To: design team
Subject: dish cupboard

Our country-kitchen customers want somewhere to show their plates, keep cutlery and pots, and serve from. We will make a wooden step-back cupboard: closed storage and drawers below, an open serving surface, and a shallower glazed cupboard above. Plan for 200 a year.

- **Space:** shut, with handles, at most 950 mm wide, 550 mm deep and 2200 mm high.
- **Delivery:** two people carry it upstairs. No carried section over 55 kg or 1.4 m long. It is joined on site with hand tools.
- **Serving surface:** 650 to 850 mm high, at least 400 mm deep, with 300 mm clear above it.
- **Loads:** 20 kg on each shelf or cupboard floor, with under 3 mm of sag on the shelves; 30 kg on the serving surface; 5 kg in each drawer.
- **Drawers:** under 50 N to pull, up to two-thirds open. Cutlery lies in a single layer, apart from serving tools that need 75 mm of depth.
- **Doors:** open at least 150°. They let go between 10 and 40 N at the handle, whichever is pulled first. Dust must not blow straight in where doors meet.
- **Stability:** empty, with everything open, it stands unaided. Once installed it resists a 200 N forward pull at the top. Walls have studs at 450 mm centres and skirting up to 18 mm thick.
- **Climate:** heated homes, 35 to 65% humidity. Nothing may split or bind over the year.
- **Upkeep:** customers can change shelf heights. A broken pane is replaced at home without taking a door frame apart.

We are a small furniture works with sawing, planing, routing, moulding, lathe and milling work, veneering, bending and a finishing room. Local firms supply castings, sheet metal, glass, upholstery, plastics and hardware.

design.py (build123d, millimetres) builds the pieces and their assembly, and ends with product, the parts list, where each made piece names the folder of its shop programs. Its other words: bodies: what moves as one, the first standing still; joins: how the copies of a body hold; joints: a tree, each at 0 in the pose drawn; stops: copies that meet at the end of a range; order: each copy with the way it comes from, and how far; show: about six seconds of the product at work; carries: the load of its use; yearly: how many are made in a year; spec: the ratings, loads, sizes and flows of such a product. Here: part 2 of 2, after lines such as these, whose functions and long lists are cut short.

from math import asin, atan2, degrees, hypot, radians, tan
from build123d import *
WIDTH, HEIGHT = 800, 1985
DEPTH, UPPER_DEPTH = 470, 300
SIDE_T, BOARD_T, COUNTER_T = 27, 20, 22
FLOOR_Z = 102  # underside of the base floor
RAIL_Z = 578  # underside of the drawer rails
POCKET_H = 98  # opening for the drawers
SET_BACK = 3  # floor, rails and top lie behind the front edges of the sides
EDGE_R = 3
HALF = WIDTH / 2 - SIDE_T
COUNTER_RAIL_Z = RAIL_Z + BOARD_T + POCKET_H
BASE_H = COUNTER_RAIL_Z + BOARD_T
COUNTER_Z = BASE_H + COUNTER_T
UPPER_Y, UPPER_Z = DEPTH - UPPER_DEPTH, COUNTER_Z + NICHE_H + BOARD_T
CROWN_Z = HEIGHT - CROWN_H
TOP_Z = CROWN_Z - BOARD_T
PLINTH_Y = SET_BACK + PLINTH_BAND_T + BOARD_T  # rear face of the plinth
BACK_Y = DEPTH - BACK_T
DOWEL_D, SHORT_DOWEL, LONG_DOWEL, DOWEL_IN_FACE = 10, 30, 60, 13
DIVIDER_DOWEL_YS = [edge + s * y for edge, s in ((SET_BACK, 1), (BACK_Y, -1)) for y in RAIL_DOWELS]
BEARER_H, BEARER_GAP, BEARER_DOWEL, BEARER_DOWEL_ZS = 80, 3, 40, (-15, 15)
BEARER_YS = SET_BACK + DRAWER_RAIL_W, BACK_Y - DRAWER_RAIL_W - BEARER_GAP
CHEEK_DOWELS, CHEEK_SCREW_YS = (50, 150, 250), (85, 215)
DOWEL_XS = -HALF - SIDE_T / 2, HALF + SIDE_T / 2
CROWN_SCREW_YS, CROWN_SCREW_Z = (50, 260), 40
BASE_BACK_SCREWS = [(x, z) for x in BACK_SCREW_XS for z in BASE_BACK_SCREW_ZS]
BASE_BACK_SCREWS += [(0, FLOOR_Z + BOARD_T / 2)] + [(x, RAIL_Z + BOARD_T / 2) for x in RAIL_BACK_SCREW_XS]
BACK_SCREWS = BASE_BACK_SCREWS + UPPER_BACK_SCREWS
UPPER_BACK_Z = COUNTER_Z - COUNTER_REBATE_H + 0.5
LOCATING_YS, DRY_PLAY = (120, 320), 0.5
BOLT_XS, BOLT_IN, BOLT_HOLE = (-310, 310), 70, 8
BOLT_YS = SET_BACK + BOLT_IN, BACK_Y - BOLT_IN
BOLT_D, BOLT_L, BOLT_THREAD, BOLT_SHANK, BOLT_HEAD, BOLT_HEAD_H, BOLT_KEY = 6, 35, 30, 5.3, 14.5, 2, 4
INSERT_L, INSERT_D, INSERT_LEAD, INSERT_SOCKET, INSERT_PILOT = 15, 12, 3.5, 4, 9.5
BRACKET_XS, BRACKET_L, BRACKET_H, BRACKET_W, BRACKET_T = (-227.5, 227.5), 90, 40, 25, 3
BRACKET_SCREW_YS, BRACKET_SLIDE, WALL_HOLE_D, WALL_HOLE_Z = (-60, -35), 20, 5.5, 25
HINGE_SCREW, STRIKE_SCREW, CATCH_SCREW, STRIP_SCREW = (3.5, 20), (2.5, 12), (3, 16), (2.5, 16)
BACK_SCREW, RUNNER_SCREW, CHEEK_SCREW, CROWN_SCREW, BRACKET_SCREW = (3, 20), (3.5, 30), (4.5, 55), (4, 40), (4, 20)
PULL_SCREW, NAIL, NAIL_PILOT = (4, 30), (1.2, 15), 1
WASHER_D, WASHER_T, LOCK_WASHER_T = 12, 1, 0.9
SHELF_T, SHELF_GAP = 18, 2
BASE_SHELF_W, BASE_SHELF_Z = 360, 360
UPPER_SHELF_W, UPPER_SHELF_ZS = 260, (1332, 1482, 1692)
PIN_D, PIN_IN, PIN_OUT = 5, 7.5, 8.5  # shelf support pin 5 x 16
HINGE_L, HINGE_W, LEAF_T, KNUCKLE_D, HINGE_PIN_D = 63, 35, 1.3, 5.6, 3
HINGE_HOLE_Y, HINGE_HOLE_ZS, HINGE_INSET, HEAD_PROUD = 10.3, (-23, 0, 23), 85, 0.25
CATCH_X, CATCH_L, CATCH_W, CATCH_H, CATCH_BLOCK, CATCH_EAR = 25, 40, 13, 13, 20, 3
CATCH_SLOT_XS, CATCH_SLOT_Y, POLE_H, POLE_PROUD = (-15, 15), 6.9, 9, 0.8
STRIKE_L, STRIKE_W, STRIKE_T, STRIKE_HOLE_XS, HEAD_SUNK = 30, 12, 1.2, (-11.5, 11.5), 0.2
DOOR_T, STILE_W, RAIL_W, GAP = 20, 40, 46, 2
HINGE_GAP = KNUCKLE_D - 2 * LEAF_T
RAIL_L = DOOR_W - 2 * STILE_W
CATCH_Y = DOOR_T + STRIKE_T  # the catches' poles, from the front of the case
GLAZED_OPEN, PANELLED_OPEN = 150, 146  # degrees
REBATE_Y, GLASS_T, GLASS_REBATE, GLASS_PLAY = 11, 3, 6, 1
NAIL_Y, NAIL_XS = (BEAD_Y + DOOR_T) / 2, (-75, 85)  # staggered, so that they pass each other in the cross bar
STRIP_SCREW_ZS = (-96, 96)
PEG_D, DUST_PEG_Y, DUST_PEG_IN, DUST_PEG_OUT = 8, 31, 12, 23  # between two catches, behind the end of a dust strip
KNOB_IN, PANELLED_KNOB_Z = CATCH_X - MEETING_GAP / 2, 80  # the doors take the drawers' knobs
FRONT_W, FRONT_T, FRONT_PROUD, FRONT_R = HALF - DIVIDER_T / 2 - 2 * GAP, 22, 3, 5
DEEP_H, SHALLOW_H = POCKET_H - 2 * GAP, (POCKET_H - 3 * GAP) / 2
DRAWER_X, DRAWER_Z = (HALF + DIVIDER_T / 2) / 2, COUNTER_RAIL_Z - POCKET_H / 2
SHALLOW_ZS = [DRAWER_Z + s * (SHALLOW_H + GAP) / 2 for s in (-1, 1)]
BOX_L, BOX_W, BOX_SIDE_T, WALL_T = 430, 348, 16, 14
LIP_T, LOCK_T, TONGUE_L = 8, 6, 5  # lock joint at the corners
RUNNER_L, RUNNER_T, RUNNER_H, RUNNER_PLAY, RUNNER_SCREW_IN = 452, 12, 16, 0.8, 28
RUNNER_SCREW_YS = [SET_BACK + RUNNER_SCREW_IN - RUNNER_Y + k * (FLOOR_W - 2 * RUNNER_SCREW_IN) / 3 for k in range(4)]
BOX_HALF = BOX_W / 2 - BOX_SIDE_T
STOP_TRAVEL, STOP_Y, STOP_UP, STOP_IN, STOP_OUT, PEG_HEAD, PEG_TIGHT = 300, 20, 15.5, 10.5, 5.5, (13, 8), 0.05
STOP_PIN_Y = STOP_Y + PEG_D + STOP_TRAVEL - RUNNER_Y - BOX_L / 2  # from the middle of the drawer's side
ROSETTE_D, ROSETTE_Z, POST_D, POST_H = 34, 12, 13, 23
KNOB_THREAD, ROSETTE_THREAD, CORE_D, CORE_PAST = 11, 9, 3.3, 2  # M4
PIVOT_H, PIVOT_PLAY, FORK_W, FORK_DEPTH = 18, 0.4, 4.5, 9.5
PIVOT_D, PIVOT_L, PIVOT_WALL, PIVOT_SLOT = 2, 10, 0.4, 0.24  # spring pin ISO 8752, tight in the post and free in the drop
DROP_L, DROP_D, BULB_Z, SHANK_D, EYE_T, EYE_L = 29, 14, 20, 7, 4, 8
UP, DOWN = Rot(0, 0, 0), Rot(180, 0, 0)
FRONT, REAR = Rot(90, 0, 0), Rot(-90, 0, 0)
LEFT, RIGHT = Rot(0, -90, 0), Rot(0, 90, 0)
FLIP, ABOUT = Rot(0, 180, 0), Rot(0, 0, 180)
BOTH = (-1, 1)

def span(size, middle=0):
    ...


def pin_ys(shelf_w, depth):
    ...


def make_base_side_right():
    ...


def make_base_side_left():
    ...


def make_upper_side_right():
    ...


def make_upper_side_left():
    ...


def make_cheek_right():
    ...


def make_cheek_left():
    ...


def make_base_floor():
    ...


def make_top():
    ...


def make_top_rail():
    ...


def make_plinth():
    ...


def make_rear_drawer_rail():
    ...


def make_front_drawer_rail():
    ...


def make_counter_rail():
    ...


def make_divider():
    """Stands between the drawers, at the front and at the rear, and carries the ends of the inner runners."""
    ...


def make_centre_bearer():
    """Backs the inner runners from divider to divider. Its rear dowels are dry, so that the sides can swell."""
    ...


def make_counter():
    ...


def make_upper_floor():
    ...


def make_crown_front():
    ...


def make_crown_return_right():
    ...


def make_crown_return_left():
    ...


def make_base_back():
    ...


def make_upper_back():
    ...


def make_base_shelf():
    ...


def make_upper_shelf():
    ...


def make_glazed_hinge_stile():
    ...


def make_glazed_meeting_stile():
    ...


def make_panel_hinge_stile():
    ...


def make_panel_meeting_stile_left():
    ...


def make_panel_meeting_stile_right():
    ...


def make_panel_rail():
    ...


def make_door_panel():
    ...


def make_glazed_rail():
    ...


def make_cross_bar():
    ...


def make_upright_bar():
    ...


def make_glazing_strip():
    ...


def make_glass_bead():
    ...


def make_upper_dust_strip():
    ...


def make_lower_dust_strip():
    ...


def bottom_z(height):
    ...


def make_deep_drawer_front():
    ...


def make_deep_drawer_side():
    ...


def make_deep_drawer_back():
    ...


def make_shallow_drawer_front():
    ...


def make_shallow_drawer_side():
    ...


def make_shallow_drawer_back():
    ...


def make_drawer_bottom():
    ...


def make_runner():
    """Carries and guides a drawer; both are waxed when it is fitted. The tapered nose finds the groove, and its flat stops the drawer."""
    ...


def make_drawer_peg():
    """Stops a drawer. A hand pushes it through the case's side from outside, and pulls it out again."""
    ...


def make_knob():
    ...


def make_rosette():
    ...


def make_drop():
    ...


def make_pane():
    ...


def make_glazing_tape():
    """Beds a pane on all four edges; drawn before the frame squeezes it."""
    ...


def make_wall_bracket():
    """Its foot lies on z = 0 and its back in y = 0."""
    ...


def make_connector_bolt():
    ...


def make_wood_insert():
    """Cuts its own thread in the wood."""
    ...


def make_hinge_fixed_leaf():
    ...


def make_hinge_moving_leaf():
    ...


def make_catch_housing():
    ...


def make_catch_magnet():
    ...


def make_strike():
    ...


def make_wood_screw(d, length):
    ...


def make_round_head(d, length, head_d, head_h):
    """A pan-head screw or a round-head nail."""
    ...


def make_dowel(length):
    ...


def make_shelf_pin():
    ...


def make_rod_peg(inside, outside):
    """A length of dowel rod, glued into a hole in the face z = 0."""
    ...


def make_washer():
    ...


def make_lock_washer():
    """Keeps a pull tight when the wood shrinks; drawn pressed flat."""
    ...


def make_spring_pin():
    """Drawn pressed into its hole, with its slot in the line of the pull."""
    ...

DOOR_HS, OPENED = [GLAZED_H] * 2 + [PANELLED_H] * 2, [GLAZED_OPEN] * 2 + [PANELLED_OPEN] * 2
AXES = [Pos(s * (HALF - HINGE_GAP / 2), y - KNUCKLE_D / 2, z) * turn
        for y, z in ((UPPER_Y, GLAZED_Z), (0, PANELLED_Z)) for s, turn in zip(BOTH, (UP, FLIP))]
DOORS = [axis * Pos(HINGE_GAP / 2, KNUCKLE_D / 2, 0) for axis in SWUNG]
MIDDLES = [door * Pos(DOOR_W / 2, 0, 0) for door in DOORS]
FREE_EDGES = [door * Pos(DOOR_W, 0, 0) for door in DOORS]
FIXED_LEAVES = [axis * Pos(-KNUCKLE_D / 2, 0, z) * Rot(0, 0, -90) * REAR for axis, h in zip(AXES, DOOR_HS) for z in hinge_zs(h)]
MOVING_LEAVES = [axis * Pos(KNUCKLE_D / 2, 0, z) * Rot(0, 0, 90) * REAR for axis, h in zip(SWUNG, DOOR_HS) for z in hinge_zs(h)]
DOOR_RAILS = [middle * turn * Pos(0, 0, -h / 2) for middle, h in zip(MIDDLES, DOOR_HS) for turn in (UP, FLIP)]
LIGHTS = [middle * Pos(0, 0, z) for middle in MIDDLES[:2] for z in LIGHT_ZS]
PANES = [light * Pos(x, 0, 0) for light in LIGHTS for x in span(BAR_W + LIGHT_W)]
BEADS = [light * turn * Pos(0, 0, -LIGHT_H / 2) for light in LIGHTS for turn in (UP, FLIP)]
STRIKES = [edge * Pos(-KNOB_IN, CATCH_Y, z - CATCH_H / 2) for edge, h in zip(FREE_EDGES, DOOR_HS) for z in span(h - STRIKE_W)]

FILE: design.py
CATCHES = [Pos(s * CATCH_X, y + CATCH_Y, z) * turn for y, zs in ((UPPER_Y, (UPPER_Z, TOP_Z)), (0, (FLOOR_Z + BOARD_T, RAIL_Z)))
           for s in BOTH for z, turn in zip(zs, (UP, FLIP))]

DUST_PEGS = [Pos(0, y + DUST_PEG_Y, z) * turn for y, z, turn in
             ((UPPER_Y, UPPER_Z, UP), (UPPER_Y, TOP_Z, FLIP), (0, FLOOR_Z + BOARD_T, UP), (0, RAIL_Z, FLIP))]
DIVIDERS = [Pos(0, SET_BACK, DRAWER_Z), Pos(0, BACK_Y, DRAWER_Z) * DOWN]
INSERTS = [Pos(x, y, BASE_H) * DOWN for x in BOLT_XS for y in BOLT_YS]
BRACKETS = [Pos(x, DEPTH, CROWN_Z) for x in BRACKET_XS]
DRAWERS = [Pos(x, -FRONT_PROUD, z) for x, z in ((-DRAWER_X, DRAWER_Z), *[(DRAWER_X, z) for z in SHALLOW_ZS])]
BOXES = [drawer * Pos(0, LIP_T + BOX_L / 2, 0) for drawer in DRAWERS]
BOX_SIDES = [box * turn * Pos(BOX_HALF, 0, 0) for box in BOXES for turn in (ABOUT, UP)]
STOP_PINS = [BOX_SIDES[i] * Pos(BOX_SIDE_T, y, STOP_UP) * RIGHT for i, y in ((0, -STOP_PIN_Y), (3, STOP_PIN_Y), (5, STOP_PIN_Y))]
DRAWER_PEGS = [Pos(s * WIDTH / 2, STOP_Y, z + STOP_UP) * face for s, z, face in ((-1, DRAWER_Z, LEFT), *[(1, z, RIGHT) for z in SHALLOW_ZS])]
BOX_BACKS = [box * Pos(0, BOX_L / 2 - WALL_T, 0) for box in BOXES]
RUNNERS = [drawer * turn * Pos(-FRONT_W / 2 - GAP, LIP_T, 0) * RIGHT for drawer in DRAWERS for turn in (UP, FLIP)]
PULLS = [edge * Pos(-KNOB_IN, 0, z) * FRONT for edge, z in zip(FREE_EDGES, (0, 0, PANELLED_KNOB_Z, -PANELLED_KNOB_Z))]
PULLS += [drawer * Pos(0, 0, z) * FRONT for drawer, z in zip(DRAWERS, (ROSETTE_Z, 0, 0))]
WASHERS = [pull * Pos(0, 0, -t) * DOWN for pull, t in zip(PULLS, [DOOR_T] * 4 + [FRONT_T] * 3)]
LOCK_WASHERS = [washer * Pos(0, 0, WASHER_T) for washer in WASHERS]
PIVOT = Pos((PULLS[4] * Pos(0, 0, PIVOT_H)).position)
SHELVES = [(BASE_SHELF_W, BASE_SHELF_Z)] + [(UPPER_SHELF_W, z) for z in UPPER_SHELF_ZS]
SHELF_PINS = [Pos(s * HALF, y, z + PIN_D / 2) * face for width, z in SHELVES for s, face in zip(BOTH, (RIGHT, LEFT)) for y in pin_ys(width, DEPTH)]


def copies(piece, places):
    return [place * piece for place in places]


def leaf_screws(leaves, side):
    return [leaf * Pos(side * HINGE_HOLE_Y, y, LEAF_T + HEAD_PROUD) for leaf in leaves for y in HINGE_HOLE_ZS]


if __name__ == "__main__":
    assembly = Compound(children=[
        Pos(-HALF, 0, 0) * make_base_side_left(),  # Base side left-1
        Pos(HALF, 0, 0) * make_base_side_right(),  # Base side right-1
        Pos(0, SET_BACK, FLOOR_Z) * make_base_floor(),  # Base floor-1
        Pos(0, PLINTH_Y, 0) * FRONT * make_plinth(),  # Plinth-1
        Pos(0, SET_BACK, RAIL_Z) * make_front_drawer_rail(),  # Front drawer rail-1
        Pos(0, BACK_Y, RAIL_Z) * ABOUT * make_rear_drawer_rail(),  # Rear drawer rail-1
        *copies(make_counter_rail(), [Pos(0, SET_BACK, COUNTER_RAIL_Z), Pos(0, BACK_Y, COUNTER_RAIL_Z) * ABOUT]),  # Counter rail
        *copies(make_divider(), DIVIDERS),  # Divider
        Pos(0, 0, DRAWER_Z) * make_centre_bearer(),  # Centre bearer-1
        *copies(make_runner(), RUNNERS),  # Runner
        Pos(0, 0, BASE_H) * make_counter(),  # Counter-1
        Pos(0, BACK_Y, FLOOR_Z) * make_base_back(),  # Base back-1
        Pos(0, BACK_Y - SHELF_GAP, BASE_SHELF_Z) * make_base_shelf(),  # Base shelf-1
        Pos(-HALF, UPPER_Y, COUNTER_Z) * make_cheek_left(),  # Cheek left-1
        Pos(HALF, UPPER_Y, COUNTER_Z) * make_cheek_right(),  # Cheek right-1
        Pos(0, UPPER_Y, UPPER_Z - BOARD_T) * make_upper_floor(),  # Upper floor-1
        Pos(-HALF, UPPER_Y, UPPER_Z) * make_upper_side_left(),  # Upper side left-1
        Pos(HALF, UPPER_Y, UPPER_Z) * make_upper_side_right(),  # Upper side right-1
        Pos(0, UPPER_Y + SET_BACK, TOP_Z) * make_top(),  # Top-1
        Pos(0, UPPER_Y + BOARD_T, CROWN_Z) * FRONT * make_top_rail(),  # Top rail-1
        Pos(0, UPPER_Y, CROWN_Z) * make_crown_front(),  # Crown front-1
        Pos(-WIDTH / 2, DEPTH - UPPER_DEPTH / 2, CROWN_Z) * Rot(0, 0, -90) * make_crown_return_left(),  # Crown return left-1
        Pos(WIDTH / 2, DEPTH - UPPER_DEPTH / 2, CROWN_Z) * Rot(0, 0, 90) * make_crown_return_right(),  # Crown return right-1
        Pos(0, BACK_Y, UPPER_BACK_Z) * make_upper_back(),  # Upper back-1
        *copies(make_upper_shelf(), [Pos(0, BACK_Y - SHELF_GAP, z) for z in UPPER_SHELF_ZS]),  # Upper shelf
        *copies(make_glazed_hinge_stile(), DOORS[:2]),  # Glazed hinge stile
        *copies(make_glazed_meeting_stile(), [edge * FLIP for edge in FREE_EDGES[:2]]),  # Glazed meeting stile
        *copies(make_glazed_rail(), DOOR_RAILS[:4]),  # Glazed rail
        *copies(make_cross_bar(), MIDDLES[:2]),  # Cross bar
        *copies(make_upright_bar(), MIDDLES[:2]),  # Upright bar
        *copies(make_pane(), PANES),  # Pane
        *copies(make_glazing_tape(), PANES),  # Glazing tape
        *copies(make_glass_bead(), BEADS),  # Glass bead
        *copies(make_glazing_strip(), LIGHTS),  # Glazing strip
        FREE_EDGES[0] * Pos(0, DOOR_T, 0) * make_upper_dust_strip(),  # Upper dust strip-1
        *copies(make_panel_hinge_stile(), DOORS[2:]),  # Panel hinge stile
        FREE_EDGES[2] * FLIP * make_panel_meeting_stile_left(),  # Panel meeting stile left-1
        FREE_EDGES[3] * FLIP * make_panel_meeting_stile_right(),  # Panel meeting stile right-1
        *copies(make_panel_rail(), DOOR_RAILS[4:]),  # Panel rail
        *copies(make_door_panel(), [middle * Pos(0, DOOR_T / 2, 0) for middle in MIDDLES[2:]]),  # Door panel
        FREE_EDGES[2] * Pos(0, DOOR_T, 0) * make_lower_dust_strip(),  # Lower dust strip-1
        DRAWERS[0] * make_deep_drawer_front(),  # Deep drawer front-1
        *copies(make_deep_drawer_side(), BOX_SIDES[:2]),  # Deep drawer side
        BOX_BACKS[0] * make_deep_drawer_back(),  # Deep drawer back-1

        *copies(make_shallow_drawer_front(), DRAWERS[1:]),  # Shallow drawer front
        *copies(make_shallow_drawer_side(), BOX_SIDES[2:]),  # Shallow drawer side
        *copies(make_shallow_drawer_back(), BOX_BACKS[1:]),  # Shallow drawer back
        *copies(make_drawer_bottom(), [box * Pos(0, 0, bottom_z(h)) for box, h in zip(BOXES, (DEEP_H, SHALLOW_H, SHALLOW_H))]),  # Drawer bottom
        *copies(make_knob(), PULLS[:4] + PULLS[5:]),  # Knob
        PULLS[4] * make_rosette(),  # Rosette-1
        PIVOT * make_drop(),  # Drop-1
        PIVOT * RIGHT * Pos(0, 0, PIVOT_L / 2) * make_spring_pin(),  # Drop pin-1
        *copies(make_washer(), WASHERS),  # Pull washer
        *copies(make_lock_washer(), LOCK_WASHERS),  # Lock washer
        *copies(make_round_head(*PULL_SCREW, 8, 3.1), [washer * Pos(0, 0, LOCK_WASHER_T) for washer in LOCK_WASHERS]),  # Pull screw
        *copies(make_hinge_fixed_leaf(), FIXED_LEAVES),  # Hinge fixed leaf
        *copies(make_hinge_moving_leaf(), MOVING_LEAVES),  # Hinge moving leaf
        *copies(make_wood_screw(*HINGE_SCREW), leaf_screws(MOVING_LEAVES, 1) + leaf_screws(FIXED_LEAVES, -1)),  # Hinge screw
        *copies(make_catch_housing(), CATCHES),  # Catch housing
        *copies(make_catch_magnet(), CATCHES),  # Catch magnet
        *copies(make_round_head(*CATCH_SCREW, 6, 2.4), [catch * Pos(x, CATCH_SLOT_Y, CATCH_EAR)
                                                          for catch in CATCHES for x in CATCH_SLOT_XS]),  # Catch screw
        *copies(make_strike(), STRIKES),  # Strike
        *copies(make_wood_screw(*STRIKE_SCREW), [strike * Pos(x, -HEAD_SUNK, CATCH_H / 2) * REAR
                                                 for strike in STRIKES for x in STRIKE_HOLE_XS]),  # Strike screw
        *copies(make_wood_screw(*STRIP_SCREW), [light * Pos(0, DOOR_T, z) * REAR for light in LIGHTS for z in STRIP_SCREW_ZS]),  # Strip screw
        *copies(make_round_head(*NAIL, 2.4, 0.9), [bead * Pos(x, NAIL_Y, 0) for bead in BEADS for x in NAIL_XS]),  # Bead nail
        *copies(make_shelf_pin(), SHELF_PINS),  # Shelf pin
        *copies(make_wood_screw(*RUNNER_SCREW), [runner * Pos(0, y, RUNNER_T) for runner in RUNNERS for y in RUNNER_SCREW_YS]),  # Runner screw
        *copies(make_wood_screw(*CHEEK_SCREW), [Pos(x, UPPER_Y + y, BASE_H) * DOWN for x in DOWEL_XS for y in CHEEK_SCREW_YS]),  # Cheek screw

        *copies(make_wood_insert(), INSERTS),  # Threaded insert
        *copies(make_connector_bolt(), [insert * Pos(0, 0, BOARD_T) for insert in INSERTS]),  # Connector bolt
        *copies(make_wall_bracket(), BRACKETS),  # Wall bracket
        *copies(make_round_head(*BRACKET_SCREW, 8, 3.1), [bracket * Pos(0, y, BRACKET_T) for bracket in BRACKETS for y in BRACKET_SCREW_YS]),  # Bracket screw
        *copies(make_wood_screw(*CROWN_SCREW), [turn * Pos(-HALF, UPPER_Y + y, s * (CROWN_Z + CROWN_SCREW_Z)) * RIGHT
                                                for s, turn in ((1, UP), (-1, FLIP)) for y in CROWN_SCREW_YS]),  # Crown screw
        *copies(make_wood_screw(*BACK_SCREW), [Pos(x, DEPTH, z) * REAR for x, z in BACK_SCREWS]),  # Back screw
        *copies(make_dowel(SHORT_DOWEL), [Pos(0, y, z) for z in span(POCKET_H + 2 * DOWEL_IN_FACE - SHORT_DOWEL, DRAWER_Z)
                                          for y in DIVIDER_DOWEL_YS]),  # Divider dowel
        *copies(make_dowel(BEARER_DOWEL), [Pos(0, y, DRAWER_Z + z) * REAR for y in BEARER_YS for z in BEARER_DOWEL_ZS]),  # Bearer dowel
        *copies(make_dowel(SHORT_DOWEL), [Pos(x, y, BASE_H + DOWEL_IN_FACE - SHORT_DOWEL / 2) for x in DOWEL_XS for y in LOCATING_YS]),  # Locating dowel
        *copies(make_dowel(SHORT_DOWEL), [Pos(x, UPPER_Y + y, COUNTER_Z - DOWEL_IN_FACE + SHORT_DOWEL / 2)
                                          for x in DOWEL_XS for y in CHEEK_DOWELS[::2]]),  # Counter dowel
        *copies(make_dowel(LONG_DOWEL), [Pos(x, UPPER_Y + y, UPPER_Z - BOARD_T / 2) for x in DOWEL_XS for y in CHEEK_DOWELS]),  # Cheek dowel
        *copies(make_rod_peg(DUST_PEG_IN, DUST_PEG_OUT), DUST_PEGS),  # Dust peg
        *copies(make_rod_peg(STOP_IN, STOP_OUT), STOP_PINS),  # Stop pin
        *copies(make_drawer_peg(), DRAWER_PEGS),  # Drawer peg
    ])


# ---- The product

def named(name, count=1, k=0):
    """The k-th set of so many copies."""
    return [f"{name}-{k * count + i + 1}" for i in range(count)]


def joined(these, those, how="glue"):
    return [[a, b, how] for a in these for b in those]


def seen_from(frame, way):
    return (Rot(*frame.orientation) * Pos(way)).position


def put(names, way, travel, frame=UP):
    """A step of assembly; the way may be given in the frame of a door."""
    return {"put": names, "from": seen_from(frame, way), "travel": travel}


def members(steps):
    return [name for step in steps for name in step.get("put") or members(step["steps"]) if not name.startswith("@")]


X, Y, Z = Vector(1, 0, 0), Vector(0, 1, 0), Vector(0, 0, 1)
DOOR_NAMES = ["upper left door", "upper right door", "lower left door", "lower right door"]
DRAWER_NAMES = ["deep drawer", "lower shallow drawer", "upper shallow drawer"]
# A door swings until its face meets the rounded outer edge of the side
corner = (HINGE_GAP / 2 + SIDE_T - EDGE_R, KNUCKLE_D / 2 + EDGE_R)
FULL_SWING = 180 + degrees(atan2(corner[1], corner[0]) - asin((EDGE_R - KNUCKLE_D / 2) / hypot(*corner)))
bodies, joins, joints, stops, hanging = {"case": []}, [], [], [], []

# Each door is glued up, glazed, fitted and hung. A left door shuts first, as its dust strip lies behind the right one.
for k, (name, door) in enumerate(zip(DOOR_NAMES, DOORS)):
    glazed, hand = k < 2, ("left", "right")[k % 2]
    hinged = named("Glazed hinge stile" if glazed else "Panel hinge stile", 1, k % 2)
    meeting = named("Glazed meeting stile", 1, k) if glazed else named(f"Panel meeting stile {hand}")
    rails = named("Glazed rail" if glazed else "Panel rail", 2, k % 2) + (named("Cross bar", 1, k) if glazed else [])
    joins += joined(rails, hinged + meeting)
    steps = [{"put": hinged}, put(rails, X, 30, door)]
    steps += [] if glazed else [put(named("Door panel", 1, k % 2), X, RAIL_L + 30, door)]
    steps += [put(meeting, X, 30, door)]
    if glazed:
        joins += joined(rails, named("Upright bar", 1, k))
        for i, rail in enumerate((rails[0], rails[2], rails[2], rails[1])):
            joins += joined(named("Bead nail", 2, 4 * k + i), [rail], "press")  # driven into pilot holes
        steps += [put(named("Upright bar", 1, k), -Y, 20, door)]
        for pane, tape, s in zip(named("Pane", 4, k), named("Glazing tape", 4, k), (1, -1, 1, -1)):
            steps += [{"group": f"taped {pane}", "steps": [{"put": [pane]}, {"put": [tape], "in_place": "wound"}]},
                      {"put": [f"@taped {pane}"], "path": [seen_from(door, s * GLASS_REBATE * X), seen_from(door, 20 * Y)]}]
        steps += [put(named("Glass bead", 4, k), Y, 20, door)]
        steps += [put(named("Bead nail", 2, 4 * k + i), (-1) ** i * Z, 20, door) for i in range(4)]
        steps += [put(named("Glazing strip", 2, k), Y, 20, door), put(named("Strip screw", 4, k), Y, 20, door)]
    if hand == "left":
        strip = named("Upper dust strip" if glazed else "Lower dust strip")
        joins += joined(strip, meeting)
        steps += [put(strip, Y, 20, door)]
    steps += [put(named("Strike", 2, k), Y, 20, door), put(named("Strike screw", 4, k), Y, 20, door), put(named("Knob", 1, k), -Y, 20, door),
              put(named("Pull washer", 1, k), Y, 20, door), put(named("Lock washer", 1, k), Y, 20, door), put(named("Pull screw", 1, k), Y, 40, door)]
    bodies[name] = members(steps) + named("Hinge moving leaf", 2, k) + named("Hinge screw", 6, k)
    steps += [put([f"Hinge moving leaf-{2 * k + i}", f"Hinge fixed leaf-{2 * k + i}"], -X, 10, door) for i in (1, 2)]
    steps += [put(named("Hinge screw", 6, k), -X, 22, door)]
    hanging += [{"group": name, "steps": steps}, put([f"@{name}"], X - Y, 60, AXES[k]), put(named("Hinge screw", 6, k + 4), X, 25, AXES[k])]
    joints += [{"name": name, "type": "hinge", "on": "case", "moves": name, "at": AXES[k].position, "axis": -AXES[k].z_axis.direction,
                "range": [-OPENED[k], FULL_SWING - OPENED[k]]}]
    stops += [{"joint": name, "at": -OPENED[k], "between": [f"Strike-{2 * k + 1 + k % 2}", f"Catch magnet-{2 * k + 1}"]},
              {"joint": name, "at": FULL_SWING - OPENED[k], "between": hinged + named(f"{'Upper' if glazed else 'Base'} side {hand}")}]

# Each drawer is glued round its bottom, takes its pull, slides in and is pegged
for k, name in enumerate(DRAWER_NAMES):
    kind, i = ("Shallow", k - 1) if k else ("Deep", 0)
    front, rear, sides = named(f"{kind} drawer front", 1, i), named(f"{kind} drawer back", 1, i), named(f"{kind} drawer side", 2, i)
    peg, pin = [f"Drawer peg-{k + 1}"], [f"Stop pin-{k + 1}"]
    joins += joined(front + rear, sides) + joined(pin, sides[1:] if k else sides[:1])
    steps = [{"put": front}, put(named("Drawer bottom", 1, k), Y, 20), put(rear, Y, 20), put(sides[:1], -X, 30), put(sides[1:], X, 30),
             put(pin, X if k else -X, 20),
             put(named("Knob", 1, k + 3) if k else ["Rosette-1"], -Y, 20),
             put(named("Pull washer", 1, k + 4), Y, 20), put(named("Lock washer", 1, k + 4), Y, 20), put(named("Pull screw", 1, k + 4), Y, 40)]
    bodies[name] = members(steps) + ([] if k else ["Drop pin-1"])
    steps += [] if k else [put(["Drop-1"], -Y, 20), put(["Drop pin-1"], X, 20)]
    hanging += [{"group": name, "steps": steps}, put([f"@{name}"], -Y, BOX_L + 40), put(peg, X if k else -X, 40)]
    joints += [{"name": name, "type": "slide", "on": "case", "moves": name, "at": DRAWERS[k].position, "axis": -Y, "range": [0, STOP_TRAVEL]}]
    stops += [{"joint": name, "at": 0, "between": front + [f"Runner-{2 * k + 1}"]},
              {"joint": name, "at": STOP_TRAVEL, "between": peg + pin}]

bodies["drop"] = ["Drop-1"]
fork = (POST_D / 2, PIVOT_H - POST_H + FORK_DEPTH)  # the edge of the fork's floor stops the drop both ways
DROP_BACK = degrees(atan2(fork[1], fork[0]) - asin(SHANK_D / 2 / hypot(*fork)))
joints += [{"name": "drop", "type": "hinge", "on": "deep drawer", "moves": "drop", "at": PIVOT.position, "axis": -X,
            "range": [-DROP_BACK, 180 + DROP_BACK], "holds_by": "hand"}]
stops += [{"joint": "drop", "at": at, "between": ["Drop-1", "Rosette-1"]} for at in joints[-1]["range"]]

# The cases
BASE_SIDES, UPPER_SIDES = ["Base side left-1", "Base side right-1"], ["Upper side left-1", "Upper side right-1"]
CHEEKS, RETURNS = ["Cheek left-1", "Cheek right-1"], ["Crown return left-1", "Crown return right-1"]
RAILS = ["Front drawer rail-1", "Rear drawer rail-1", *named("Counter rail", 2)]
SHELF_NAMES = ["Base shelf-1", *named("Upper shelf", 3)]
joins += joined(RAILS + ["Base floor-1", "Plinth-1"], BASE_SIDES) + joined(["Top-1", "Top rail-1"], UPPER_SIDES)
joins += joined(["Plinth-1"], ["Base floor-1"]) + joined(["Top rail-1"], ["Top-1"]) + joined(["Crown front-1"], ["Top rail-1", *RETURNS])
joins += joined(named("Bearer dowel", 4), ["Centre bearer-1"]) + joined(named("Bearer dowel", 2), ["Divider-1"])  # dry in the rear divider
joins += [["Drop pin-1", "Rosette-1", "press"]]  # grips by its own spring
# A magnet floats 0.6 in its housing, to lie flat on the strike
joins += [[magnet, housing, "snap"] for magnet, housing in zip(named("Catch magnet", 8), named("Catch housing", 8))]
for i, rail in enumerate(RAILS):
    joins += joined(named("Divider dowel", 2, i), [rail, f"Divider-{i % 2 + 1}"])
for i in (0, 1):
    joins += joined(named("Cheek dowel", 3, i), [CHEEKS[i], "Upper floor-1", UPPER_SIDES[i]])
    joins += joined(named("Counter dowel", 2, i), [CHEEKS[i], "Counter-1"])
    joins += joined(named("Locating dowel", 2, i), [BASE_SIDES[i]])  # dry in the counter
joins += joined(["Drawer peg-1"], BASE_SIDES[:1], "press") + joined(["Drawer peg-2", "Drawer peg-3"], BASE_SIDES[1:], "press")  # by hand
joins += [[f"Dust peg-{i + 1}", board, "glue"] for i, board in enumerate(["Upper floor-1", "Top-1", "Base floor-1", "Front drawer rail-1"])]
for i, name in enumerate(SHELF_NAMES):
    joins += joined([name], named("Shelf pin", 4, i), "rests")

back_screws = named("Back screw", len(BACK_SCREWS))
order = [
    {"group": "drawer frame", "steps": [
        {"put": ["Centre bearer-1"]}, put(named("Bearer dowel", 2), -Y, 25), put(["Divider-1"], -Y, 25),
        put(named("Bearer dowel", 2, 1), Y, 25), put(["Divider-2"], Y, 25),
        put(named("Divider dowel", 4), -Z, 25), put(RAILS[:2], -Z, 25), put(named("Divider dowel", 4, 1), Z, 25), put(RAILS[2:], Z, 25)]},
    {"put": BASE_SIDES[:1]}, put(["Base floor-1"], X, 20), put(["Plinth-1"], X, 20), put(["@drawer frame"], X, 20), put(BASE_SIDES[1:], X, 20),
    *[put(names, (-1) ** i * X, 35) for i in range(6) for names in (named("Runner", 1, i), named("Runner screw", len(RUNNER_SCREW_YS), i))],
    put(named("Locating dowel", 4), Z, 20),
    put(["Base back-1"], Y, 20), put(back_screws[:len(BASE_BACK_SCREWS)], Y, 25),
    {"group": "upper case", "steps": [
        {"put": UPPER_SIDES[:1]}, put(["Top-1"], X, 20), put(["Top rail-1"], X, 20), put(UPPER_SIDES[1:], X, 20),
        put(named("Cheek dowel", 6), -Z, 25), put(["Upper floor-1"], -Z, 45), put(CHEEKS, -Z, 25),
        put(named("Counter dowel", 4), -Z, 25), put(["Counter-1"], -Z, 25), put(named("Cheek screw", 4), -Z, 65), put(named("Threaded insert", 4), -Z, 20),
        put(["Crown front-1"], -Y, 20), put(RETURNS[:1], -X, 20), put(RETURNS[1:], X, 20),
        put(named("Crown screw", 2), X, 45), put(named("Crown screw", 2, 1), -X, 45),
        put(["Upper back-1"], Y, 20), put(back_screws[len(BASE_BACK_SCREWS):], Y, 25),
        put(named("Wall bracket", 2), Z, 20), put(named("Bracket screw", 4), Z, 25)]},
    put(["@upper case"], Z, 40), put(named("Connector bolt", 4), -Z, 40),
    *[put([f"Dust peg-{i + 1}"], (-1) ** i * Z, 25) for i in range(4)],
    *[put(names, (-1) ** i * Z, 25) for i in range(8)
      for names in (named("Catch housing", 1, i) + named("Catch magnet", 1, i), named("Catch screw", 2, i))],
    *[put(named("Shelf pin", 2, i), (-1) ** i * X, 20) for i in range(8)],
    {"put": SHELF_NAMES, "path": [[0, 0, 10], [0, -DEPTH, 0]]},
    *hanging]

STAIN, ANTIQUE, DARK_STEEL = "#5e2f10 stained oak", "#4a4238 blackened brass", "blackened steel"
OAK = """Base side left, Base side right, Base floor, Plinth, Front drawer rail, Rear drawer rail, Counter rail, Divider, Counter, Base shelf,
    Cheek left, Cheek right, Upper floor, Upper side left, Upper side right, Top, Top rail, Crown front, Crown return left, Crown return right,
    Upper shelf, Glazed hinge stile, Glazed meeting stile, Glazed rail, Cross bar, Upright bar, Glass bead, Glazing strip, Upper dust strip,
    Panel hinge stile, Panel meeting stile left, Panel meeting stile right, Panel rail, Lower dust strip, Deep drawer front, Shallow drawer front, Drawer peg"""
MADE = [(OAK, "oak", STAIN), ("Base back, Upper back, Door panel", "plywood", STAIN), ("Drawer bottom", "plywood", "beech"),
        ("Runner, Deep drawer side, Shallow drawer side", "beech", "waxed beech"), ("Centre bearer, Deep drawer back, Shallow drawer back", "beech", "beech"),
        ("Knob, Rosette, Drop", "brass C360", ANTIQUE)]
pieces = {name.strip(): {"folder": "_".join(name.lower().split()), "material": material, "finish": finish}
          for names, material, finish in MADE for name in names.split(",")}
for name, depth in (("Knob", KNOB_THREAD), ("Rosette", ROSETTE_THREAD)):
    pieces[name]["threads"] = [{"male": False, "d": 4, "pitch": 0.7, "from": [0, 0, 0], "to": [0, 0, depth]}]
for name, (d, length) in {"Hinge": HINGE_SCREW, "Strike": STRIKE_SCREW, "Strip": STRIP_SCREW, "Runner": RUNNER_SCREW,
                          "Cheek": CHEEK_SCREW, "Crown": CROWN_SCREW, "Back": BACK_SCREW}.items():
    pieces[f"{name} screw"] = {"bought": f"WOOD {d}x{length}"}
pieces["Strip screw"]["finish"] = DARK_STEEL
for name, (d, length), grams in (("Catch", CATCH_SCREW, 1), ("Bracket", BRACKET_SCREW, 2.2)):
    pieces[f"{name} screw"] = {"bought": f"pan-head wood screw {d} x {length}", "material": "zinc steel", "finish": "zinc steel", "grams": grams,
                               "threads": [{"male": True, "d": d, "pitch": -0.45 * d, "from": [0, 0, 0], "to": [0, 0, -length]}]}
HINGE = {"bought": "brass butt hinge 63 x 35 x 1.3, 3 screws a leaf, 7 kg a pair", "material": "brass", "finish": "brass"}
CATCH = {"bought": "light magnetic catch 40 x 13, strike plate 30 x 12, 0.7 kg"}
DOWEL = {"material": "beech", "finish": "beech"}

product = {
    "name": "Oak step-back cupboard",
    "yearly": 200,
    "pieces": pieces | {
        "Pane": {"bought": "float glass 3 mm, cut to size, edges dulled", "material": "glass", "finish": "clear", "grams": 370},
        "Glazing tape": {"bought": "self-adhesive foam glazing tape 14 x 1", "material": "foam", "finish": "#2e1c12 foam", "grams": 2},
        "Wall bracket": {"bought": "slotted anti-tip angle bracket 90 x 40 x 25 x 3", "material": "mild steel", "finish": "zinc steel", "grams": 68},

        "Connector bolt": {"bought": "furniture connector bolt M6 x 35, 4 mm hex socket, zinc steel", "material": "zinc steel", "finish": "zinc steel", "grams": 8.1,
                           "threads": [{"male": True, "d": BOLT_D, "pitch": 1, "from": [0, 0, -BOLT_L], "to": [0, 0, BOLT_THREAD - BOLT_L]}]},
        "Threaded insert": {"bought": "screw-in insert nut M6 x 15, wood thread 12, flush", "material": "zinc alloy", "finish": "zinc", "grams": 2.1,
                            "threads": [{"male": False, "d": BOLT_D, "pitch": 1, "from": [0, 0, -INSERT_L], "to": [0, 0, -INSERT_SOCKET]},
                                        {"male": True, "d": INSERT_D, "pitch": -INSERT_LEAD, "from": [0, 0, 0], "to": [0, 0, -INSERT_L]}]},
        "Hinge fixed leaf": HINGE | {"grams": 19},
        "Hinge moving leaf": HINGE | {"grams": 14},
        "Catch housing": CATCH | {"material": "abs", "finish": "#2e1c12 plastic", "grams": 2.5},
        "Catch magnet": CATCH | {"material": "ferrite magnet between mild steel poles", "finish": "zinc steel", "grams": 8},
        "Strike": CATCH | {"material": "mild steel", "finish": "zinc steel", "grams": 3.2},
        "Shelf pin": {"bought": "shelf support pin 5 x 16, steel, 15 kg", "material": "mild steel", "finish": "nickel", "grams": 2.7},
        "Bead nail": {"bought": "brass nail 1.2 x 15, round head 2.4", "material": "brass", "finish": "brass", "grams": 0.16},
        "Divider dowel": DOWEL | {"bought": "wood dowel 10 x 30, beech, fluted", "grams": 1.6},
        "Locating dowel": DOWEL | {"bought": "wood dowel 10 x 30, beech, fluted", "grams": 1.6},
        "Bearer dowel": DOWEL | {"bought": "wood dowel 10 x 40, beech, fluted", "grams": 2.1},
        "Counter dowel": DOWEL | {"bought": "wood dowel 10 x 30, beech, fluted", "grams": 1.6},
        "Cheek dowel": DOWEL | {"bought": "wood dowel 10 x 60, beech, fluted", "grams": 3.2},
        "Dust peg": {"bought": "oak dowel rod 8 mm, cut to 35", "material": "oak", "finish": STAIN, "grams": 1.3},
        "Stop pin": {"bought": "oak dowel rod 8 mm, cut to 16", "material": "oak", "finish": STAIN, "grams": 0.6},
        "Pull screw": {"bought": "ISO7045 M4x30", "finish": DARK_STEEL},
        "Pull washer": {"bought": "large washer ISO7093 M4, 12 x 1, blackened", "material": "mild steel", "finish": DARK_STEEL, "grams": 0.77},
        "Lock washer": {"bought": "spring lock washer M4, DIN 127 B, 4.1 x 7.6 x 0.9", "material": "zinc steel", "finish": "zinc steel", "grams": 0.19},
        "Drop pin": {"bought": "slotted spring pin ISO 8752 2 x 10, heavy duty, 2.82 kN", "material": "spring steel", "finish": DARK_STEEL,
                     "grams": 0.15}},
    "bodies": bodies, "joins": joins, "joints": joints, "stops": stops, "order": order,
    "carries": [{"on": [name], "newtons": 200} for name in SHELF_NAMES]
    + [{"on": ["Counter-1"], "newtons": 300}, {"on": ["Drawer bottom-1"], "newtons": 50}],
    "spec": {"size": [None, None, HEIGHT]},
    "show": [
        {"move": {"upper left door": -GLAZED_OPEN, "lower left door": -PANELLED_OPEN}, "seconds": 1},
        {"move": {"upper right door": -GLAZED_OPEN, "lower right door": -PANELLED_OPEN}, "seconds": 1},
        {"move": {"drop": 70}, "seconds": 0.4},
        {"move": dict(zip(DRAWER_NAMES, (290, 260, 150))), "seconds": 1},
        {"move": dict.fromkeys(DRAWER_NAMES + ["drop"], 0), "seconds": 1},
        {"move": {"upper right door": 0, "lower right door": 0}, "seconds": 1},
        {"move": {"upper left door": 0, "lower left door": 0}, "seconds": 1}],
}
